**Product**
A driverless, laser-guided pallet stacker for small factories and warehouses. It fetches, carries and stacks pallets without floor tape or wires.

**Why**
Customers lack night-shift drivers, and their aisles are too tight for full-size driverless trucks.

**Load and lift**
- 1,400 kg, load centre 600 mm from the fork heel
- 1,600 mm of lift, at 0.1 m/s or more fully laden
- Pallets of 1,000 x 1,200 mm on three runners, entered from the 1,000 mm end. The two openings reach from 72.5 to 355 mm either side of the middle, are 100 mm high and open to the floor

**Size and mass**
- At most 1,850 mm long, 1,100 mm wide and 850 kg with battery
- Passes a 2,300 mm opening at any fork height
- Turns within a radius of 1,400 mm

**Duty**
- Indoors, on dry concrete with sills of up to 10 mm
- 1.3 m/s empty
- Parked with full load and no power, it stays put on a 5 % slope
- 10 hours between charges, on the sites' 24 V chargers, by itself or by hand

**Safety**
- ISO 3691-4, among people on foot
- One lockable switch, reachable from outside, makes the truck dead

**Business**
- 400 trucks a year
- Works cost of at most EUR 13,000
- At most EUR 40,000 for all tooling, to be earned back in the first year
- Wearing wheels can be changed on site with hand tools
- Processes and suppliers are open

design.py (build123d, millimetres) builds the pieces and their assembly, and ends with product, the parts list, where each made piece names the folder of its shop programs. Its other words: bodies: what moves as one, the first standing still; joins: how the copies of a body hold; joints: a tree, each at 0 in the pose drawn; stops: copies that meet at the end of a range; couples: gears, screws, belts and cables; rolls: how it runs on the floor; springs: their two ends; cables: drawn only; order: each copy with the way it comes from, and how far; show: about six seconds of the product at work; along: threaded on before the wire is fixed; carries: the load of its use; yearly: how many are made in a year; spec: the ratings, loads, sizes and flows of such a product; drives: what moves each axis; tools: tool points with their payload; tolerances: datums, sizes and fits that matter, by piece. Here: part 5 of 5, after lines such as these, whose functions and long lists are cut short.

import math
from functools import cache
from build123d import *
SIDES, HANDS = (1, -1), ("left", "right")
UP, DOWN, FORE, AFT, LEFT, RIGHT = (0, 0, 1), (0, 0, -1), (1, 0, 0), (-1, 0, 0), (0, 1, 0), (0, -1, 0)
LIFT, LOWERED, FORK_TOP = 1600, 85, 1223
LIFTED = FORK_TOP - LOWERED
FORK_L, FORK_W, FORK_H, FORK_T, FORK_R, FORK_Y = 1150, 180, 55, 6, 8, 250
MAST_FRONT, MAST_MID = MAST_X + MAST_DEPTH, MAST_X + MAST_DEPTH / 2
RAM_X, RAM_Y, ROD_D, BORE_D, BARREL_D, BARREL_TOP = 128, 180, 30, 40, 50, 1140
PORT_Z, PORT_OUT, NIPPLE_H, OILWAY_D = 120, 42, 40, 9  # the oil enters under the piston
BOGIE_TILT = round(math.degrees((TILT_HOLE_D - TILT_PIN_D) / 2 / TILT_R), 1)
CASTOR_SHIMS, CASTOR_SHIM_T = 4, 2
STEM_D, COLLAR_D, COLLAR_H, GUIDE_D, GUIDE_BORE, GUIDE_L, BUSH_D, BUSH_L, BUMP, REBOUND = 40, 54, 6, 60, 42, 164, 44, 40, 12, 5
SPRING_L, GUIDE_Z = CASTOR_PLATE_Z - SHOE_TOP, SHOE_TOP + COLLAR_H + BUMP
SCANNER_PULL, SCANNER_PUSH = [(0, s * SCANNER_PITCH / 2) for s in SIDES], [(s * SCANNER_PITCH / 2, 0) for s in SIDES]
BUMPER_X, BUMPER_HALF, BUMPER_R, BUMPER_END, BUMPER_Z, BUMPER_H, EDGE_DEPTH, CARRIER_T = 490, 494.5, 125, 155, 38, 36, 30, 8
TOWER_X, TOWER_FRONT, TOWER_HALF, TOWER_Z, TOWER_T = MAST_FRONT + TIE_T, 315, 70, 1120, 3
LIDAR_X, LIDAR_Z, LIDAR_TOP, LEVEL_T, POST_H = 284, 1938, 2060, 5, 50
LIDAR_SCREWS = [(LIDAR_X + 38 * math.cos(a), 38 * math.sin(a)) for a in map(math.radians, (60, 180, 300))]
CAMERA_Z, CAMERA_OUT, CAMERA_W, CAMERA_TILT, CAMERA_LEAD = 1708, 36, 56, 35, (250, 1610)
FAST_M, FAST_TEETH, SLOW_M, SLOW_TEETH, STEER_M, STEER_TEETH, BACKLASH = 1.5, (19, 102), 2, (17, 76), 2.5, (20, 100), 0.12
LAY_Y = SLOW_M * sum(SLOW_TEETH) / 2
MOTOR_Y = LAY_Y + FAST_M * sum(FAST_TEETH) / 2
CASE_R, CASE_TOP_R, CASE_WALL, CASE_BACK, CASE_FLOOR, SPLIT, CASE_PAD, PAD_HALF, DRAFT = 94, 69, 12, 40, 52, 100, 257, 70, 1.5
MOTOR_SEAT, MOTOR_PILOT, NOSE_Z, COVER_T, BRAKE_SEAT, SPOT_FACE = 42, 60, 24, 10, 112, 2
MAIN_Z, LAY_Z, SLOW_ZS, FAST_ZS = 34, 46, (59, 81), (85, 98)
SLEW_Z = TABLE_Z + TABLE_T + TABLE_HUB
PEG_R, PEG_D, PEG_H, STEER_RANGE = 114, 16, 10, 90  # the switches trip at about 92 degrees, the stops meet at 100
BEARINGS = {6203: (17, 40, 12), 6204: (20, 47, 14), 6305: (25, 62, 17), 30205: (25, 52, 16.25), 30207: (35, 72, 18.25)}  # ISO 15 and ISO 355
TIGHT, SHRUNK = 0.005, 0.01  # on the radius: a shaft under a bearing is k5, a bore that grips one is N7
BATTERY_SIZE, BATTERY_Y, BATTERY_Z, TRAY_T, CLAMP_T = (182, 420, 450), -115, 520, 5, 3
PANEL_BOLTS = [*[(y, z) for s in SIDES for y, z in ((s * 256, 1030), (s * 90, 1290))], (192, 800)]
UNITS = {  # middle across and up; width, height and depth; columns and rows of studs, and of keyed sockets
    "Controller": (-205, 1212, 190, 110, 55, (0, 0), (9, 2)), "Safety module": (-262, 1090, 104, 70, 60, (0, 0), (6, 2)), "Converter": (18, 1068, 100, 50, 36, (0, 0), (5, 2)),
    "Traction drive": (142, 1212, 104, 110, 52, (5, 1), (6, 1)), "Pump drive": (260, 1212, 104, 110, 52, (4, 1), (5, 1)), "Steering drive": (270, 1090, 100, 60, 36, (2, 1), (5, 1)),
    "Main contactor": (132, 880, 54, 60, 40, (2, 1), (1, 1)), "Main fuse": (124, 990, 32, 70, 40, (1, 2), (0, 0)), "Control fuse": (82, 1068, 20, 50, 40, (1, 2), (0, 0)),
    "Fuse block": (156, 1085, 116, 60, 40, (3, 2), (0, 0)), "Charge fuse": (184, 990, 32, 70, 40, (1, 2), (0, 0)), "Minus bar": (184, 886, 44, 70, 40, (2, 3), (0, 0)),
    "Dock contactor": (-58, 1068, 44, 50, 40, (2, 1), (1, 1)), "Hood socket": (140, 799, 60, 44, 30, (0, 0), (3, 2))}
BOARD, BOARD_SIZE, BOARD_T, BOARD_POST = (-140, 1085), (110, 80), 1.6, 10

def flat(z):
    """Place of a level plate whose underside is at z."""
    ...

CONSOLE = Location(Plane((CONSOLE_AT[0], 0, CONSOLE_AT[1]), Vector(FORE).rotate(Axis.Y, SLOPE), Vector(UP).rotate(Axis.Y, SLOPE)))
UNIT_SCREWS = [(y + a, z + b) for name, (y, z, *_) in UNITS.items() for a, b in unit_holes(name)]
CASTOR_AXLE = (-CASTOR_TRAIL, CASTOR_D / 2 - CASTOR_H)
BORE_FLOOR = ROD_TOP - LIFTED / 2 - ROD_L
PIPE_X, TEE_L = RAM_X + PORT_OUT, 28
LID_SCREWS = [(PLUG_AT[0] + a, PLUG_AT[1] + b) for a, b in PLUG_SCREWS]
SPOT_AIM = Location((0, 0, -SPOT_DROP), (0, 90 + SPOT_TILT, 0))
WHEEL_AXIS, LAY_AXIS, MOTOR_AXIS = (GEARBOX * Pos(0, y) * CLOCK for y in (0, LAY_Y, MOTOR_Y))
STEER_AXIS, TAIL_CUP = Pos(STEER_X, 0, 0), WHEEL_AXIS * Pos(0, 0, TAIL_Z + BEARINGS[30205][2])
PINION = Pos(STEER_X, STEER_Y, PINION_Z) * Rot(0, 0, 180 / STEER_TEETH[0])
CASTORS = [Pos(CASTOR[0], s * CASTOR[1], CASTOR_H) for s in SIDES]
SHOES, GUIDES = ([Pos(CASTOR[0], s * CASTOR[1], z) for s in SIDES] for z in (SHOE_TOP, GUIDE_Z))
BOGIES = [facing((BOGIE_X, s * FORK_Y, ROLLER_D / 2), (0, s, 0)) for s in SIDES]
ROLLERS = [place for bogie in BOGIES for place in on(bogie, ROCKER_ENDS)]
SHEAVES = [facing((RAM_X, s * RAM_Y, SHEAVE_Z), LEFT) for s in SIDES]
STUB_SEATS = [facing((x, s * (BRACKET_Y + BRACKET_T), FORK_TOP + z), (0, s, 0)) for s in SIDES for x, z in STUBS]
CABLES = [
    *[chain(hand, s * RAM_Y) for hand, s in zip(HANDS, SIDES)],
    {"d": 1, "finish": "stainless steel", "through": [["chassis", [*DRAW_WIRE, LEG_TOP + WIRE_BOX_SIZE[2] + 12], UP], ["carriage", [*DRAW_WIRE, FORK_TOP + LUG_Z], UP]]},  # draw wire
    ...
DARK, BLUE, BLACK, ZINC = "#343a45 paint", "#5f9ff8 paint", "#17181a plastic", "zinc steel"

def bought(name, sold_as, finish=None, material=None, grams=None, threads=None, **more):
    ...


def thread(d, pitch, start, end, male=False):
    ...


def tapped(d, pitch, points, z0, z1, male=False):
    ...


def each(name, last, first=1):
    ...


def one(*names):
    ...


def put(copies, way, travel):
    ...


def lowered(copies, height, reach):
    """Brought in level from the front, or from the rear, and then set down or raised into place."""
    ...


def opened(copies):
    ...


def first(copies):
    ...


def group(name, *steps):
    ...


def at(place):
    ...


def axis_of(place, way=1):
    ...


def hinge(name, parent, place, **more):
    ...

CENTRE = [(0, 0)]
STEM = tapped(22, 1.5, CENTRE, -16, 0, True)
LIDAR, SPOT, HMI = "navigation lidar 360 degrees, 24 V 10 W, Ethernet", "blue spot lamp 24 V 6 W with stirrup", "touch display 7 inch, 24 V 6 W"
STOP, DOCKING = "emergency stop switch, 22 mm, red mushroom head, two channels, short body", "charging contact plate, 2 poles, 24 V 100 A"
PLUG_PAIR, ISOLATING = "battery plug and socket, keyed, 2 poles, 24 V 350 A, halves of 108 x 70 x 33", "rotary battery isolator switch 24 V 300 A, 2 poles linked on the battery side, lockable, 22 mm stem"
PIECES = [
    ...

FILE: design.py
    bought("Battery", "lithium iron phosphate battery 24 V 180 Ah with protection, fuse, thermistors and CAN", "#2b2d31 paint", "steel", 58000, tapped(6, 1, LID_SCREWS, BATTERY_SIZE[2], BATTERY_SIZE[2] - 12)),
    bought("Battery socket", PLUG_PAIR, "#c0281e plastic", "PC", 330), bought("Battery plug", PLUG_PAIR, "#c0281e plastic", "PC", 310),
    bought("Battery isolator", ISOLATING, BLACK, "PA6", 520, tapped(22, 1.5, CENTRE, 0, -15)), bought("Isolator handle", ISOLATING, "#d8281e plastic", "PA6", 30, STEM),
    *[bought(name, sold_as, finish, "aluminium", grams) for name, sold_as, finish, grams in (
        ("Controller", "vehicle controller 24 V 30 W with Wi-Fi, CAN and Ethernet switch", "#1f2a44 paint", 1400), ("Safety module", "safety controller 24 V, two channels, with speed and angle monitor", "#e3c020 plastic", 350),
        ("Converter", "isolated DC converter 24 V to 24 V, 200 W, with remote on/off", "aluminium", 450), ("Traction drive", "servo drive 24 V, 80 A, 220 A peak, with logic supply, safe torque off and safe brake output", "aluminium", 1100),
        ("Pump drive", "pump motor controller 24 V, 200 A, with logic supply, safe torque off and valve output", "aluminium", 1100), ("Steering drive", "servo drive 24 V, 20 A, 60 A peak, with logic supply and safe torque off", "aluminium", 400),
        ("Main contactor", "contactor 24 V, 250 A, with mirror contact and pre-charge circuit", BLACK, 520), ("Main fuse", "fuse 250 A in its holder", BLACK, 130),
        ("Control fuse", "fuse 10 A in its holder", BLACK, 40), ("Fuse block", "fuse block on one bus bar, with fuses of 100 A, 125 A and 40 A", BLACK, 320),
        ("Charge fuse", "fuse 125 A in its holder", BLACK, 120), ("Minus bar", "insulated bus bar 250 A with six studs", BLACK, 220),
        ("Dock contactor", "contactor 24 V, 100 A, with sense lead", BLACK, 210), ("Hood socket", "keyed harness socket, 46 poles, with five branches", BLACK, 140))],
    bought("Hood junction box", "self-adhesive junction box with 14 keyed sockets", BLACK, "PA6", 180),
    bought("Board post", "male-female hexagon standoff M3 x 10 + 5", "brass", "brass", 2, [*tapped(3, 0.5, CENTRE, -5, 0, True), *tapped(3, 0.5, CENTRE, BOARD_POST, 2)]),
    bought("Lidar post", "male-female hexagon standoff M5 x 50 + 8", ZINC, "steel", 20, [*tapped(5, 0.8, CENTRE, -8, 0, True), *tapped(5, 0.8, CENTRE, POST_H, POST_H - 12)]),
    bought("Navigation lidar", LIDAR, "#b8962e paint", "aluminium", 650, tapped(5, 0.8, [(x - LIDAR_X, y) for x, y in LIDAR_SCREWS], 0, 10)), bought("Navigation lidar window", LIDAR, BLACK, "PC", 150),
    bought("Aerial", "Wi-Fi stub aerial with M8 stud", "#b9bcc0 plastic", "ABS", 20, tapped(8, 1.25, CENTRE, -8, 0, True)), bought("Aerial nut", "ring nut M8", "nickel", "brass", 3, tapped(8, 1.25, CENTRE, 0, 4)),
    bought("Sounder", "voice sounder 24 V 5 W", BLACK, "ABS", 110),
    bought("Blue spot lamp", SPOT, "#141a30 paint", "aluminium", 260, tapped(6, 1, CENTRE, 0, -12)), bought("Blue spot lens", SPOT, "#6fa8ff plastic", "PC", 12),
    bought("Obstacle camera", "3D obstacle camera 24 V 5 W, Ethernet", BLACK, "aluminium", 220, [thread(4, 0.7, (0, s * CAMERA_W / 2, 0), (0, s * (CAMERA_W / 2 - 9), 0)) for s in SIDES]),
    bought("Corner scanner", "safety laser scanner 270 degrees, PL b, 60 x 60 x 86, 24 V 4 W, M12 socket", BLACK, "PC", 250, tapped(4, 0.7, SCANNER_PULL, 0, -9)),
    bought("Corner LED strip", "self-adhesive LED strip 24 V 4 W in silicone", "white silicone", "silicone", 35), bought("Light bar", "self-adhesive LED bar 24 V 6 W", "white plastic", "PC", 140),
    bought("Safety edge", "self-adhesive safety edge 34 x 30, cut to length, with 8k2 end resistor", "#423f3e rubber", "rubber EPDM", 850),
    bought("Edge cap", "self-adhesive end cap for a safety edge 34 x 30", "#e0b020 rubber", "rubber EPDM", 35),
    bought("Cable gland", "nickel-plated screw gland M12 x 1.5 for leads of 3 to 6.5 mm, 8 mm thread", "nickel", "brass", 12, tapped(12, 1.5, CENTRE, -8, 0, True)),
    bought("Battery pad", "self-adhesive rubber pad 60 x 20 x 5", "black rubber", "rubber EPDM", 7),
    bought("Tower grommet", f"push-in rubber grommet for a 12 mm hole, 12 x 8, {TOWER_T} mm panel", "black rubber", "rubber", 1, flexible=True),
    bought("Console seal", "self-adhesive foam strip 10 x 16", "black foam", "foam", 8),

    bought("Emergency stop button", STOP, "#d8281e plastic", "PA6", 28, STEM), bought("Emergency stop contacts", STOP, "grey plastic", "PA6", 32, tapped(22, 1.5, CENTRE, 0, -15)),
    bought("Push button", "push button head 22 mm", "chrome", "zinc", 25, STEM), bought("Selector switch", "selector switch head 22 mm", "#8d9096 plastic", "zinc", 30, STEM),
    bought("Contact block", "contact block with ring nut 22 mm, 1 NO + 1 NC", "grey plastic", "PA6", 32, tapped(22, 1.5, CENTRE, 0, -15)),
    bought("Display", HMI, "#2b2d33 plastic", "ABS", 520), bought("Display glass", HMI, "#4d5266 plastic", "glass", 60), bought("Display clamp", "panel clip frame for a 7 inch display", BLACK, "PA6", 40),
    bought("Round lamp", "panel lamp 22 mm, 44 mm lens, 24 V 1 W", "#dfe6ff plastic", "PC", 18, STEM), bought("Radio puck", "puck aerial for the handheld control, 22 mm stem", "#b9bcc0 plastic", "ABS", 40, STEM),
    bought("Ring nut", "ring nut M22 x 1.5", "grey plastic", "PA6", 4, tapped(22, 1.5, CENTRE, 0, -6)),
    bought("Charging dock", DOCKING, BLACK, "PA6", 330), bought("Charging contact", DOCKING, "#7d7468 paint", "copper", 85),
    bought("Charging socket", "flanged charging socket, 2 shrouded poles and pilot contact, 24 V 100 A", BLACK, "PA6", 300), bought("Charging flap", "sprung flap in a flanged frame 120 x 100", "#5f9ff8 plastic", "PA6", 60),
]

REAR_PLATES, LEGS = one("Rear plate", "Isolator plate"), one("Left leg", "Right leg")
CHASSIS_WELDS = [("Cross tie-1", "Left leg-1"), ("Cross tie-1", "Right leg-1"), ("Drive guard-1", "Cross tie-1"), ("Drive shelf-1", "Drive guard-1"), ("Bulkhead-1", "Drive shelf-1"),
                 ("Top deck-1", "Bulkhead-1"), ("Tower pad-1", "Bulkhead-1"), ("Mast upright-1", "Left leg-1"), ("Mast upright-2", "Right leg-1"),
                 *[(f"Mast upright-{k}", other) for k in (1, 2) for other in (f"Mast foot-{k}", "Drive shelf-1", "Bulkhead-1", REAR_PLATES[k - 1], f"Mast strip-{k}", "Top tie-1")],
                 *[(f"Mast foot-{k}", other) for k, leg in enumerate(LEGS, 1) for other in (leg, f"Leg rib-{k}", f"Castor plate-{k}", f"Shelf gusset-{k}", "Drive shelf-1")],
                 *zip(each("Leg rib", 2), LEGS), *zip(each("Castor guide", 2), each("Castor plate", 2)), *zip(each("Charger bracket", 2), REAR_PLATES),
                 *[(plate, other) for plate in REAR_PLATES for other in one("Top deck", "Skirt")],
                 *[(f"{a}-{k}", b if b[-1] == "1" else f"{b}-{k}") for k in (1, 2) for a, b in (("Shelf gusset", "Castor plate"), ("Shelf gusset", "Drive shelf-1"), ("Cylinder stay", "Bulkhead-1"), ("Castor plate", "Skirt-1"))],
                 *[(wing, other) for wing in each("Guard wing", 2) for other in one("Drive guard", "Drive shelf")],
                 *[(rib, "Skirt-1") for rib in each("Scanner guard", 2) + each("Scanner seat", 2)], *[(f"Rib post-{k}", f"Scanner {rib}-{(k + 1) // 2}") for k in range(1, 5) for rib in ("guard", "seat")]]
CARRIAGE_WELDS = [*[(f"Fork bar-{k}", f"Fork-{(k + 1) // 2}") for k in range(1, 5)], *[(f"Fork bar-{k}", f"Fork heel-{(k + 1) // 2}") for k in range(1, 5)],
                  *[(f"{name}-{k}", f"Fork-{k}") for k in (1, 2) for name in ("Fork nose", "Fork heel")], *zip(each("Carriage cheek", 2), each("Fork heel", 2)),
                  *[(f"{name}-{k}", "Carriage plate-1") for k in (1, 2) for name in ("Fork heel", "Carriage cheek", "Roller bracket", "Chain lug")],
                  *zip(each("Chain lug", 2), each("Roller bracket", 2)),
                  *[(f"Mast roller stub-{k}", f"Roller bracket-{(k + 1) // 2}") for k in range(1, 5)]]  # the rollers go on their stubs after welding and painting
PRESSED = [*[(f"Roller bearing outer-{k}", f"Load roller-{(k + 1) // 2}") for k in range(1, 9)], *[(f"Chain wheel bearing outer-{k}", f"Chain wheel-{(k + 1) // 2}") for k in range(1, 5)],
           *[(f"Boss insert-{k}", f"Cover boss-{k}") for k in range(1, 7)],  # melted in with a hot tip, not pressed cold
           *zip(each("Clinch nut M5", 10), ["Tower column-1"] * 6 + ["Head plate-1"] * 4), *zip(each("Clinch nut M4", 8), ["Head plate-1"] * 6 + ["Tower cover-1"] * 2),
           *[(ring, "Wheel shaft-1") for ring in one("Main bearing inner", "Tail bearing inner", "Output gear")], *[(ring, "Lay shaft-1") for ring in one("Lay bearing inner", "Pinion bearing inner", "Lay gear")],
           *zip(each("Rocker bush", 4), each("Rocker", 4)), *[(f"Roller pin-{k + a}", f"Rocker-{k}") for k in (1, 3) for a in (0, 1)],
           *[(f"Castor bush-{k}", f"Castor guide-{(k + 1) // 2}") for k in range(1, 5)],
           *[(pin, "Gear case-1") for pin in (*each("Gear cover dowel", 2), *each("Turntable dowel", 2), "Wheel seal-1", "Main bearing outer-1")], ("Motor seal-1", "Gear cover-1")]
GLUED = [*[(shell, other) for shell in one("Left shell", "Right shell") for other in one("Centre panel", "Console")], *[(lap, "Centre panel-1") for lap in each("Lap strip", 2)],
         *[(f"Cover boss-{k}", "Left shell-1" if k < 4 else "Right shell-1") for k in range(1, 7)], *[(piece, "Centre panel-1") for piece in one("Stop cup", "Light bar")], ("Strip lens-1", "Light bar-1"),
         *[(piece, "Skirt-1") for piece in each("Corner LED strip", 2) + each("Corner lens", 2)], *[(piece, "Bumper carrier-1") for piece in ("Safety edge-1", *each("Edge cap", 2))],
         *zip(each("Battery pad", 3), one("Battery clamp", "Battery retainer", "Battery retainer")), *[(seal, "Top deck-1") for seal in each("Console seal", 2)],
         *[(piece, "Centre panel-1") for piece in (*each("Hood rest", 2), "Hood junction box-1")]]
CLAMPED = [("Display clamp-1", "Display-1"), *zip(each("Cylinder saddle", 2), each("Cylinder barrel", 2))]
SNAPPED = [*zip(each("Tower grommet", 3), one("Tower column", "Tower column", "Head plate"))]


def castor_shims(k):
    return each("Castor shim", CASTOR_SHIMS * k, CASTOR_SHIMS * (k - 1) + 1)


BODIES = {
    "chassis": ["Left leg-1"],
    "carriage": [*[copy for name in ("Fork", "Fork nose", "Carriage cheek", "Fork heel", "Roller bracket", "Chain lug", "Fork tip sensor", "Sensor nut") for copy in each(name, 2)], *each("Fork bar", 4), *each("Carriage screw", 4),
                 *one("Carriage plate", "Junction box", "Pallet switch"), *each("Mast roller stub", 4), *each("Fork screw", 8), *each("Chain anchor", 4, 3), *each("Split pin", 4, 3), *each("Anchor nut", 8, 5), *each("Cable gland", 6, 3)],
    "steering": [*one("Gear case", "Gear cover", "Breather", "Wheel seal", "Motor seal", "Main bearing outer", "Tail bearing outer", "Tail shim", "Traction motor", "Brake body", "Turntable gear", "Stop sleeve", "Steering stop screw, thread lock", "Slewing bearing inner"),
                 *each("Oil plug", 2), *each("Gear cover screw", 10), *each("Gear cover dowel", 2), *one("Lay bearing outer", "Pinion bearing outer"), *each("Motor screw, thread lock", 4), *each("Brake screw, thread lock", 3), *each("Turntable screw, thread lock", 4), *each("Turntable dowel", 2),
                 *each("Slewing screw, thread lock", 12)],
    "traction": [*one("Drive wheel", "Wheel shaft", "Output gear", "Output key", "Output circlip", "Support ring", "Main bearing inner", "Tail bearing inner"), *each("Wheel screw, thread lock", 5)],
    "lay shaft": one("Lay shaft", "Lay gear", "Lay key", "Lay shim", "Lay bearing inner", "Pinion bearing inner"),
    "traction rotor": [*one("Traction rotor", "Motor pinion", "Brake disc"), *each("Motor circlip", 2)],
    "steering pinion": one("Steering motor shaft", "Steering pinion", "Pinion washer", "Pinion screw, thread lock"),
    **{f"{hand} ram": [*[f"{name}-{k}" for name in ("Cylinder rod", "Yoke", "Bearing spacer", "Chain wheel pin", "Yoke set screw, thread lock", "Chain keeper")],
                       *[copy for name in ("Chain wheel bearing inner", "Chain wheel shim", "Keeper screw, thread lock") for copy in each(name, 2 * k, 2 * k - 1)]]
       for k, hand in enumerate(HANDS, 1)},
    **{f"{hand} chain wheel": [f"Chain wheel-{k}", *each("Chain wheel bearing outer", 2 * k, 2 * k - 1)] for k, hand in enumerate(HANDS, 1)},
    **{f"{hand} castor stem": [*[f"{name}-{k}" for name in ("Castor stem", "Castor shoe", "Castor mount", "Stem washer", "Stem screw, thread lock")], *each("Castor screw, thread lock", 4 * k, 4 * k - 3), *castor_shims(k)]
       for k, hand in enumerate(HANDS, 1)},
    **{f"{hand} bogie": [copy for name, n in (("Rocker", 2), ("Rocker bush", 2), ("Rocker set screw, thread lock", 2), ("Roller pin", 2), ("Roller shim", 4), ("Roller bearing inner", 4)) for copy in each(name, n * k, n * k - n + 1)]
       for k, hand in enumerate(HANDS, 1)},
    **{f"{hand} castor": [f"Castor fork-{k}"] for k, hand in enumerate(HANDS, 1)},
    **{f"{hand} castor wheel": [f"Castor wheel-{k}"] for k, hand in enumerate(HANDS, 1)},
    **{f"load roller {k}": [f"Load roller-{k}", *each("Roller bearing outer", 2 * k, 2 * k - 1)] for k in range(1, 5)},
    **{f"mast roller {k}": [f"Mast roller-{k}"] for k in range(1, 5)},
}
JOINTS = [
    {"name": "lift", "type": "slide", "on": "chassis", "moves": "carriage", "at": [MAST_MID, 0, FORK_TOP], "axis": UP, "range": [-LIFTED, LIFT - LIFTED]},
    hinge("steering", "chassis", STEER_AXIS * flat(SLEW_Z), axis=UP, range=[-STEER_RANGE, STEER_RANGE]),
    hinge("traction", "steering", WHEEL_AXIS), hinge("lay shaft", "steering", LAY_AXIS), hinge("traction rotor", "steering", MOTOR_AXIS), hinge("steering pinion", "chassis", PINION, axis=UP),
    *[{"name": f"{hand} ram", "type": "slide", "on": "chassis", "moves": f"{hand} ram", "at": at(place), "axis": UP, "range": [-LIFTED / 2, (LIFT - LIFTED) / 2]} for hand, place in zip(HANDS, SHEAVES)],
    *[hinge(f"{hand} chain wheel", f"{hand} ram", place) for hand, place in zip(HANDS, SHEAVES)],
    *[{"name": f"{hand} castor stem", "type": "slide", "on": "chassis", "moves": f"{hand} castor stem", "at": at(place), "axis": UP, "range": [-REBOUND, BUMP], "holds_by": "load"} for hand, place in zip(HANDS, GUIDES)],
    *[hinge(f"{hand} castor", f"{hand} castor stem", place, axis=UP) for hand, place in zip(HANDS, CASTORS)],
    *[hinge(f"{hand} castor wheel", f"{hand} castor", place * Pos(CASTOR_AXLE[0], 0, CASTOR_AXLE[1])) for hand, place in zip(HANDS, CASTORS)],
    *[hinge(f"{hand} bogie", "chassis", place, range=[-BOGIE_TILT, BOGIE_TILT], holds_by="load") for hand, place in zip(HANDS, BOGIES)],
    *[hinge(f"load roller {k}", f"{HANDS[k > 2]} bogie", place) for k, place in enumerate(ROLLERS, 1)],
    *[hinge(f"mast roller {k}", "carriage", place) for k, place in enumerate(STUB_SEATS, 1)],
]

NORMAL, BEHIND = axis_of(CONSOLE), axis_of(CONSOLE, -1)
OUTWARD, INWARD = [LEFT, RIGHT], [RIGHT, LEFT]
CORNERS = [(0.7071, s * 0.7071, 0) for s in SIDES]


def sides(name, ways, travel, count=1):
    """The left copies of a piece, then the right ones, each from its own way."""
    return [put(each(name, count * k, count * (k - 1) + 1), way, travel) for k, way in enumerate(ways, 1)]


def wheel_on_bearings(name, wheel, bearing, k, way, *between):
    """A roller or chain wheel with a bearing pressed in from each side."""
    one_side, other_side = (put([f"{bearing} outer-{n}", f"{bearing} inner-{n}"], w, 20) for n, w in ((2 * k - 1, [-v for v in way]), (2 * k, way)))
    return group(name, first(f"{wheel}-{k}"), one_side, *between, other_side)


def bogie(k, way):
    """Two rockers with their rollers are put together on the bench, then pinned into the leg."""
    inner, outer = 2 * k - 1, 2 * k
    return [*[group(f"rocker {n}", first(f"Rocker-{n}"), put(f"Rocker bush-{n}", way, 15)) for n in (inner, outer)], *[wheel_on_bearings(f"roller {n}", "Load roller", "Roller bearing", n, way) for n in (inner, outer)],
            group(f"bogie {k}", first(f"@rocker {inner}"), put(each("Roller pin", outer, inner), way, 15), put([f"Roller shim-{2 * n - 1}" for n in (inner, outer)], way, 80),
                  *[put(f"@roller {n}", way, 80) for n in (inner, outer)], put([f"Roller shim-{2 * n}" for n in (inner, outer)], way, 20), put(f"@rocker {outer}", way, 15),
                  *[put(f"Rocker set screw, thread lock-{n}", end, 20) for n, end in ((inner, FORE), (outer, AFT))]),
            put(f"@bogie {k}", UP, 90), put(f"Bogie pin-{k}", way, 125), put(f"Bogie stop screw, thread lock-{k}", way, 30)]


ORDER = [
    # the chassis and the mast are welded in a jig
    first(one("Left leg", "Right leg")), put("Cross tie-1", UP, 60), put(each("Mast upright", 2), UP, 30), put(each("Mast foot", 2), FORE, 30), put(each("Leg rib", 2), AFT, 140), put("Drive guard-1", UP, 30), put(each("Guard wing", 2), UP, 30),
    put(each("Castor plate", 2), FORE, 40), put(each("Castor guide", 2), UP, 100), put(each("Shelf gusset", 2), UP, 30), put("Drive shelf-1", FORE, 300), put("Bulkhead-1", FORE, 200), put(each("Cylinder stay", 2), AFT, 60),
    *[put(plate, way, 30) for plate, way in zip(REAR_PLATES, OUTWARD)], put(each("Charger bracket", 2), FORE, 30),
    put("Top deck-1", FORE, 140), put("Tower pad-1", FORE, 60), put("Top tie-1", FORE, 30), put(each("Mast strip", 2), FORE, 30), put("Skirt-1", FORE, 330),
    *sides("Scanner guard", CORNERS, 60), put(each("Rib post", 4), UP, 10), *sides("Scanner seat", CORNERS, 60),
    put("Forks-low sensor-1", FORE, 25), put("Sensor nut-6", FORE, 35),
    put(each("Stop sleeve", 3, 2), DOWN, 15), put(each("Steering stop screw, thread lock", 3, 2), DOWN, 35), put(each("Lifting eye", 2), UP, 30),
    # bogies and sprung castors
    *[step for k, way in enumerate(OUTWARD, 1) for step in bogie(k, way)], put(each("Roller set screw, thread lock", 2), UP, 30),
    put(["Castor bush-1", "Castor bush-3"], DOWN, 45), put(["Castor bush-2", "Castor bush-4"], UP, 45), put(each("Castor spring", 2), DOWN, 230),
    *[step for k in (1, 2) for step in (
        group(f"castor {k}", first(f"Castor shoe-{k}"), put(f"Castor stem-{k}", UP, 15), *[put(shim, DOWN, 10) for shim in castor_shims(k)[::-1]],
              put([f"Castor {part}-{k}" for part in ("mount", "fork", "wheel")], DOWN, 15), put(each("Castor screw, thread lock", 4 * k, 4 * k - 3), DOWN, 25)),
        put(f"@castor {k}", DOWN, 330))],
    lowered(each("Stem washer", 2), 5, 150), put(each("Stem screw, thread lock", 2), UP, 130),
    # the drive unit is built on a bench
    group("drive unit", first("Gear case-1"), put("Wheel seal-1", RIGHT, 15), put(one("Main bearing outer", "Main bearing inner"), LEFT, 75), put("Wheel shaft-1", RIGHT, 100),
          put("Output key-1", UP, 15), put("Pinion bearing outer-1", LEFT, 60), put("Output gear-1", LEFT, 70), put("Output circlip-1", LEFT, 40),
          group("lay shaft", first("Lay shaft-1"), put("Pinion bearing inner-1", RIGHT, 20), put("Lay key-1", UP, 15), put("Lay gear-1", LEFT, 40), put("Lay shim-1", LEFT, 20),
                put(one("Lay bearing outer", "Lay bearing inner"), LEFT, 20)),
          put("@lay shaft", LEFT, 75), put("Support ring-1", LEFT, 25), put(one("Tail bearing outer", "Tail bearing inner"), LEFT, 20), put("Tail shim-1", LEFT, 10),
          put(one("Traction motor", "Traction rotor"), RIGHT, 105), put(each("Motor screw, thread lock", 4), LEFT, 90),
          put("Motor pinion-1", LEFT, 70), put("Motor circlip-1", LEFT, 45), put(each("Gear cover dowel", 2), LEFT, 20), put("Gear cover-1", LEFT, 45), put(each("Gear cover screw", 10), LEFT, 25),
          put([*each("Oil plug", 2), "Breather-1"], LEFT, 15), put("Motor seal-1", LEFT, 40), put(one("Brake body", "Brake disc"), LEFT, 35), put("Motor circlip-2", LEFT, 30), put(each("Brake screw, thread lock", 3), LEFT, 55),
          put("Drive wheel-1", RIGHT, 160), put(each("Wheel screw, thread lock", 5), RIGHT, 45), put(each("Turntable dowel", 2), UP, 20), put("Turntable gear-1", UP, 25), put(each("Turntable screw, thread lock", 4), UP, 45),
          put("Stop sleeve-1", UP, 15), put("Steering stop screw, thread lock-1", UP, 35)),
    # the slewing bearing goes under the shelf, the drive unit is raised onto it, and the pinion is meshed last
    put(one("Slewing bearing outer", "Slewing bearing inner"), DOWN, 430), put(each("Outer ring screw, thread lock", 12), DOWN, 40), put("@drive unit", DOWN, 430),
    put([*each("Slewing screw, thread lock", 5), *each("Slewing screw, thread lock", 12, 9)], UP, 65), lowered(each("Slewing screw, thread lock", 8, 6), 72, -200),
    group("steering motor", first(one("Steering motor", "Steering motor shaft")), put("Steering pinion-1", DOWN, 30), put("Pinion washer-1", DOWN, 10), put("Pinion screw, thread lock-1", DOWN, 20)),
    put("@steering motor", UP, 90), lowered(each("Steering motor screw", 4), 260, 250),
    put(each("Limit switch", 2), UP, 35), put(each("Sensor nut", 4, 3), UP, 30),
    # cylinders, chain wheels and the carriage
    put(each("Bottom pad", 2), UP, 20),
    *[group(f"anchor {k}", first(f"Chain anchor-{k}"), put(f"Anchor nut-{2 * k - 1}", DOWN, 65)) for k in range(1, 5)],
    put("@anchor 1", UP, 80), put("@anchor 2", UP, 80), lowered(["Anchor nut-2", "Anchor nut-4"], -35, -150), opened(each("Split pin", 2)),
    put("Pipe tee-1", AFT, 35), put("Tee nut-1", FORE, 25),
    *[lowered([f"Cylinder barrel-{k}", f"Cylinder rod-{k}"], 15, -100) for k in (1, 2)], put(each("Cylinder saddle", 2), AFT, 50), put(each("Saddle screw, thread lock", 4), AFT, 20),
    put("Height encoder-1", AFT, 60), lowered(each("Encoder screw, thread lock", 2), 120, -200),
    group("carriage", first(each("Fork", 2)), put(each("Fork bar", 4), DOWN, 50), *[put(each("Fork screw", k + 1, k), OUTWARD[k // 2 % 2], 20) for k in (1, 3, 5, 7)],
          put(each("Fork nose", 2), DOWN, 50), put(each("Fork heel", 2), FORE, 20), put("Carriage plate-1", FORE, 20), *sides("Carriage cheek", OUTWARD, 20),
          put(each("Roller bracket", 2), FORE, 20), put(each("Chain lug", 2), FORE, 20),
          *sides("Mast roller stub", OUTWARD, 30, 2), *sides("Mast roller", OUTWARD, 50, 2), put(each("Fork tip sensor", 2), FORE, 20), put(each("Sensor nut", 2), FORE, 50),
          put(each("Cable gland", 6, 5), UP, 12),
          put([*one("Junction box", "Pallet switch"), *each("Cable gland", 4, 3)], AFT, 20), put(each("Carriage screw", 4), AFT, 30), put("@anchor 3", UP, 80), put("@anchor 4", UP, 80), put(["Anchor nut-6", "Anchor nut-8"], DOWN, 35),
          opened(each("Split pin", 4, 3))),
    put("@carriage", UP, 790), put("Top stop screw, thread lock-1", AFT, 25), put("Limit switch-3", FORE, 40), put("Sensor nut-5", FORE, 25),
    put(each("Yoke", 2), UP, 30),
    *[step for k in (1, 2) for step in (wheel_on_bearings(f"chain wheel {k}", "Chain wheel", "Chain wheel bearing", k, LEFT, put(f"Bearing spacer-{k}", LEFT, 35)), put(f"@chain wheel {k}", UP, 110),
                                        put(each("Chain wheel shim", 2 * k, 2 * k - 1), UP, 50), put(f"Chain wheel pin-{k}", LEFT, 80))],
    put(each("Yoke set screw, thread lock", 2), UP, 20), *sides("Chain keeper", INWARD, 70), *sides("Keeper screw, thread lock", INWARD, 15, 2),
    # power pack, electronics and battery
    put(each("Cable gland", 2), FORE, 15), put("Power pack-1", FORE, 200), lowered(each("Power pack screw, thread lock", 4), 560, 250),
    group("electronics", first("Electronics plate-1"), put(one(*UNITS), FORE, 20), put(each("Unit screw", len(UNIT_SCREWS)), FORE, 15), put(each("Board post", 4), FORE, 10), put("Lamp board-1", FORE, 10),
          put(each("Board screw", 4), FORE, 10)),
    put("@electronics", FORE, 100), put(each("Plate screw", len(PANEL_BOLTS)), FORE, 20), put("Battery tray-1", FORE, 220), put(each("Tray screw, thread lock", 3), FORE, 200),
    put("Battery-1", FORE, 230), group("clamp", first("Battery clamp-1"), put("Battery pad-1", AFT, 10)), put("@clamp", FORE, 220), put(each("Battery clamp screw, thread lock", 2), FORE, 20),
    group("retainer", first("Battery retainer-1"), put(each("Battery pad", 3, 2), AFT, 10)), put("@retainer", FORE, 30), put(each("Retainer screw, thread lock", 2), FORE, 20), put("Battery side screw, thread lock-1", LEFT, 20),
    put(one("Battery socket", "Battery plug"), UP, 15), lowered(each("Socket screw, nylon patch", 2), 50, 100), put("Battery isolator-1", FORE, 30), put("Isolator handle-1", AFT, 25),
    put("Charging socket-1", LEFT, 30), put(["Charging dock-1", *each("Charging contact", 2)], RIGHT, 30), *sides("Charger screw", OUTWARD, 15, 4),
    # tower and head
    group("head plate", first("Head plate-1"), *sides("Clinch nut M4", INWARD, 8, 2), put([*each("Clinch nut M4", 6, 5), *each("Clinch nut M5", 10, 7)], DOWN, 8)),
    group("tower", first("Tower column-1"), *sides("Clinch nut M5", INWARD, 8, 3), put("@head plate", UP, 20), *[put(f"Tower grommet-{k}", way, 10) for k, way in enumerate((LEFT, RIGHT, UP), 1)],
          put("Blue spot lamp-1", DOWN, 20), put("Blue spot lens-1", axis_of(SPOT_AIM), 15), put("Spot lamp screw, thread lock-1", UP, 15),
          put("Sounder-1", UP, 20), put(each("Sounder screw", 2), UP, 12), put(each("Lidar post", 4), UP, 12),
          group("lidar", first(one("Navigation lidar", "Navigation lidar window")), put("Levelling plate-1", DOWN, 10), put(each("Lidar screw", 3), DOWN, 15)),
          put("@lidar", UP, 40), put(each("Lidar screw", 7, 4), UP, 15),
          group("hood", first("Head hood-1"), put("Aerial-1", UP, 15), put("Aerial nut-1", DOWN, 15)), put("@hood", UP, 190), *sides("Hood screw", OUTWARD, 12, 2)),
    put("@tower", FORE, 120), put(each("Tower bolt, thread lock", 6), FORE, 15),
    group("tower cover", first("Tower cover-1"), put(each("Clinch nut M4", 8, 7), AFT, 8), put("Camera bracket-1", FORE, 10), put(each("Camera screw", 2), FORE, 12), put("Obstacle camera-1", FORE, 50), put("Camera screw-3", LEFT, 12), put("Camera screw-4", RIGHT, 12)),
    lowered(["@tower cover"], -110, 80), *sides("Tower cover screw", OUTWARD, 12, 3),
    # scanners, corner lights and bumper
    *[step for k, way in enumerate(CORNERS, 1) for step in (
        group(f"scanner {k}", first(f"Scanner hood-{k}"), put(each("Levelling screw, nylon patch", 2 * k, 2 * k - 1), UP, 10), put(f"Corner scanner-{k}", DOWN, 50), put(each("Scanner screw", 2 * k, 2 * k - 1), UP, 14)),
        {"put": [f"@scanner {k}"], "path": [[0, 0, 6], [90 * v for v in way]]})],
    put(each("Scanner hood screw, thread lock", 4), UP, 14), *sides("Corner LED strip", [[-v for v in way] for way in CORNERS], 12), *sides("Corner lens", CORNERS, 30),
    put(each("Front spacer", 2), FORE, 10), *sides("Side spacer", OUTWARD, 10), put("Bumper carrier-1", DOWN, 45), put(each("Front bumper screw", 2), FORE, 40), *sides("Side bumper screw", OUTWARD, 80),
    put("Safety edge-1", DOWN, 45), *sides("Edge cap", OUTWARD, 10), put(each("Console seal", 2), UP, 15),
    # the covers are bonded into one hood, which slides on from the front
    group("console", first("Console-1"), put("Console plate-1", BEHIND, 25), put([*each("Push button", 3), *each("Selector switch", 3)], NORMAL, 25), put(each("Contact block", 6), BEHIND, 20),
          put(one("Display", "Display glass"), NORMAL, 35), put("Display clamp-1", BEHIND, 30)),
    *[group(f"boss {k}", first(f"Cover boss-{k}"), put(f"Boss insert-{k}", AFT, 15)) for k in range(1, 7)],
    group("covers", first("Centre panel-1"), put("@console", FORE, 200), put(each("Lap strip", 2), AFT, 10), put("Left shell-1", CORNERS[0], 30), put("Right shell-1", CORNERS[1], 30),
          *[put(f"@boss {k}", OUTWARD[k < 4], 20) for k in range(1, 7)], put("Stop cup-1", FORE, 25),
          *[step for k, way in enumerate((FORE, LEFT, RIGHT), 1) for step in (put(f"Emergency stop button-{k}", way, 35), put(f"Emergency stop contacts-{k}", [-v for v in way], 20))],
          put("Round lamp-1", FORE, 20), put("Ring nut-1", AFT, 20), put("Radio puck-1", LEFT, 20), put("Ring nut-2", RIGHT, 20), put("Light bar-1", AFT, 10), put("Strip lens-1", FORE, 10),
          put([*each("Hood rest", 2), "Hood junction box-1"], AFT, 15), put("Charging flap-1", LEFT, 15), put(each("Flap screw", 2), LEFT, 15), put(each("Flap nut", 2), RIGHT, 10)),
    put("@covers", FORE, 340), put(each("Cover screw", 6), AFT, 20),
]

product = {
    "name": "Driverless laser-guided pallet stacker (forklift AGV)",
    "yearly": 400,
    "pieces": {name: entry for piece in PIECES for name, entry in piece.items()},
    "bodies": BODIES,
    "joins": [[*pair_, kind] for kind, pairs in (("weld", [*CHASSIS_WELDS, *CARRIAGE_WELDS, *zip(each("Castor stem", 2), each("Castor shoe", 2)), ("Head plate-1", "Tower column-1")]), ("press", PRESSED), ("glue", GLUED), ("clamp", CLAMPED), ("snap", SNAPPED)) for pair_ in pairs],  # welds: MAG fillets
    "joints": JOINTS,
    "stops": [{"joint": "lift", "at": -LIFTED, "between": one("Roller bracket", "Bottom pad")}, {"joint": "lift", "at": LIFT - LIFTED, "between": one("Cylinder rod", "Cylinder barrel")},
              *[{"joint": f"{hand} ram", "at": end / 2, "between": [f"Cylinder rod-{k}", f"Cylinder barrel-{k}"]} for k, hand in enumerate(HANDS, 1) for end in (-LIFTED, LIFT - LIFTED)],
              *[{"joint": f"{hand} castor stem", "at": end, "between": [f"{name}-{k}", f"Castor guide-{k}"]} for k, hand in enumerate(HANDS, 1) for end, name in ((-REBOUND, "Stem washer"), (BUMP, "Castor stem"))],
              *[{"joint": f"{hand} bogie", "at": s * BOGIE_TILT, "between": [f"Rocker-{2 * k}", f"Bogie stop screw, thread lock-{k}"]} for k, hand in enumerate(HANDS, 1) for s in SIDES]],
    "springs": [{"copy": f"Castor spring-{k}", "from": [f"{hand} castor stem", at(place)], "to": ["chassis", at(place * flat(SPRING_L))]} for k, (hand, place) in enumerate(zip(HANDS, SHOES), 1)],
    "couples": [
        {"follows": "lay shaft", "drive": "traction", "ratio": -SLOW_TEETH[1] / SLOW_TEETH[0], "between": one("Lay shaft", "Output gear")},
        {"follows": "traction rotor", "drive": "lay shaft", "ratio": -FAST_TEETH[1] / FAST_TEETH[0], "between": one("Motor pinion", "Lay gear")},
        {"follows": "steering pinion", "drive": "steering", "ratio": -STEER_TEETH[1] / STEER_TEETH[0], "between": one("Steering pinion", "Turntable gear")},
        *[{"follows": f"{hand} ram", "drive": "lift", "ratio": 0.5, "cable": True} for hand in HANDS],
    ],
    "drives": [
        {"joint": "traction", "by": one("Traction motor", "Traction rotor"), "rated": 110, "peak": 300, "speed": 750, "brake": True},  # 4.8 N m through 24:1; 1.5 m/s
        {"joint": "steering", "by": one("Steering motor", "Steering motor shaft"), "rated": 150, "peak": 300, "speed": 70},  # 50:1 and 5:1; the drive's current limit holds it to this
        {"joint": "lift", "by": one("Cylinder barrel", "Cylinder rod"), "rated": 16500, "peak": 19000, "speed": 115, "brake": True},
    ],
    "tools": [{"on": "Fork-1", "at": [-600, 0, FORK_TOP], "payload_kg": 1400}],  # the load centre lies between the forks and both carry it
    "carries": [{"on": each("Fork", 2), "newtons": 13700}],
    "rolls": {"along": FORE, "driven_by": "traction",
              "wheels": [["traction", "Drive wheel-1"], *[[f"{hand} castor wheel", f"Castor wheel-{k}"] for k, hand in enumerate(HANDS, 1)], *[[f"load roller {k}", f"Load roller-{k}"] for k in range(1, 5)]]},
    # traction drive (80 A, 220 A for 2 s) behind 100 A on 25 mm2, with phases of 16 mm2; pump drive (120 A) behind 125 A on 35 mm2; steering drive (20 A, 60 A peak) behind 40 A on 6 mm2.
    # Ahead of the contactor a 10 A fuse feeds the converter, which a selector on the console switches on: it gives a clean 24 V, 8 A to controller, safety module, sensors,
    # lamp board and the three drives' logic. Charging, 100 A on 25 mm2, enters through a 125 A fuse and the minus bar, and from that fuse on 70 mm2 through the isolator's second pole. The dock's bars are dead until the controller, parked
    # at the charger, senses its voltage and closes the dock contactor; the socket's pilot contact opens that contactor, starts the charger and bars driving.
    # Traction motor, its encoder and the brake (24 V, 1.2 A): traction drive, through the steering bore. Steering motor and its encoder: steering drive.
    # Pump motor and lowering valve: pump drive. CAN joins the controller to the three drives, the battery and the height encoder, which also finds a slack chain.
    # Lidar, camera, display, buttons, aerials, limit switches, pallet switch and fork tip sensors: controller. Lamps and sounder: lamp board, switched by the controller.
    # Safety module: a lead to each drive holds two channels of torque off, which also closes the brake and the lowering valve, and brings back safe speed and steering angle
    # for the scanners' fields. A scanner asks for a monitored stop on the motor's ramp; three stop buttons in series and the safety edge also drop the contactor, whose mirror contact is read back.
    # Only while both channels of the forks-low sensor see the carriage does the safety module allow more than 0.1 m/s; by the steering angle it holds curves to 0.5 m/s2.
    "cables": CABLES,  # a signal lead holds all its cores; lugs, the leads' plugs and ties are left out
    "tolerances": {
        "Gear case": {"general": "ISO 2768-mK", "datums": [[CASE_R - 3, 60, SPLIT], [BEARINGS[30207][1] / 2 - SHRUNK, 0, MAIN_Z + 8]],
                      "features": [{"at": [0, LAY_Y, LAY_Z + 5], "d": BEARINGS[6203][1], "size": "H7", "position": 0.04, "ra": 1.6}, {"at": [0, MOTOR_Y, MOTOR_SEAT + 5], "d": MOTOR_PILOT, "size": "H7", "position": 0.05}]},
        "Gear cover": {"general": "ISO 2768-mK", "datums": [[CASE_R - 3, 60, 0], [BEARINGS[30205][1] / 2, 0, 7]],
                       "features": [{"at": [0, y, 6], "d": BEARINGS[number][1], "size": "H7", "position": 0.04, "ra": 1.6} for y, number in ((0, 30205), (LAY_Y, 6203))]},
        "together": [["Gear case", "Gear cover"], ["Gear case", "Turntable gear"]]},
    "order": ORDER,  # weldments are machined and painted before anything is screwed to them; chains, pipes and cables go in before the hood
    "show": [{"move": {"lift": -LIFTED}, "seconds": 1.5}, {"move": {"traction": -300}, "seconds": 1.2}, {"move": {"lift": LIFT - LIFTED}, "seconds": 2}, {"move": {"traction": 0, "lift": 0}, "seconds": 1.2},
             {"move": {"steering": 70}, "seconds": 0.7}, {"move": {"steering": 0}, "seconds": 0.7}],
    "spec": {"size": [FORK_L + BUMPER_X, 2 * BUMPER_HALF, LIDAR_TOP], "grams": 680000, "volts": 24, "watts": 420, "run_hours": 10,  # watts: the mean draw
             "flows": [{"of": "hydraulic oil", "bar": 160, "in": [PIPE_X, s * RAM_Y, PORT_Z + NIPPLE_H - 2], "out": [RAM_X, s * RAM_Y, BORE_FLOOR + 2], "bore": 8} for s in SIDES]},
}
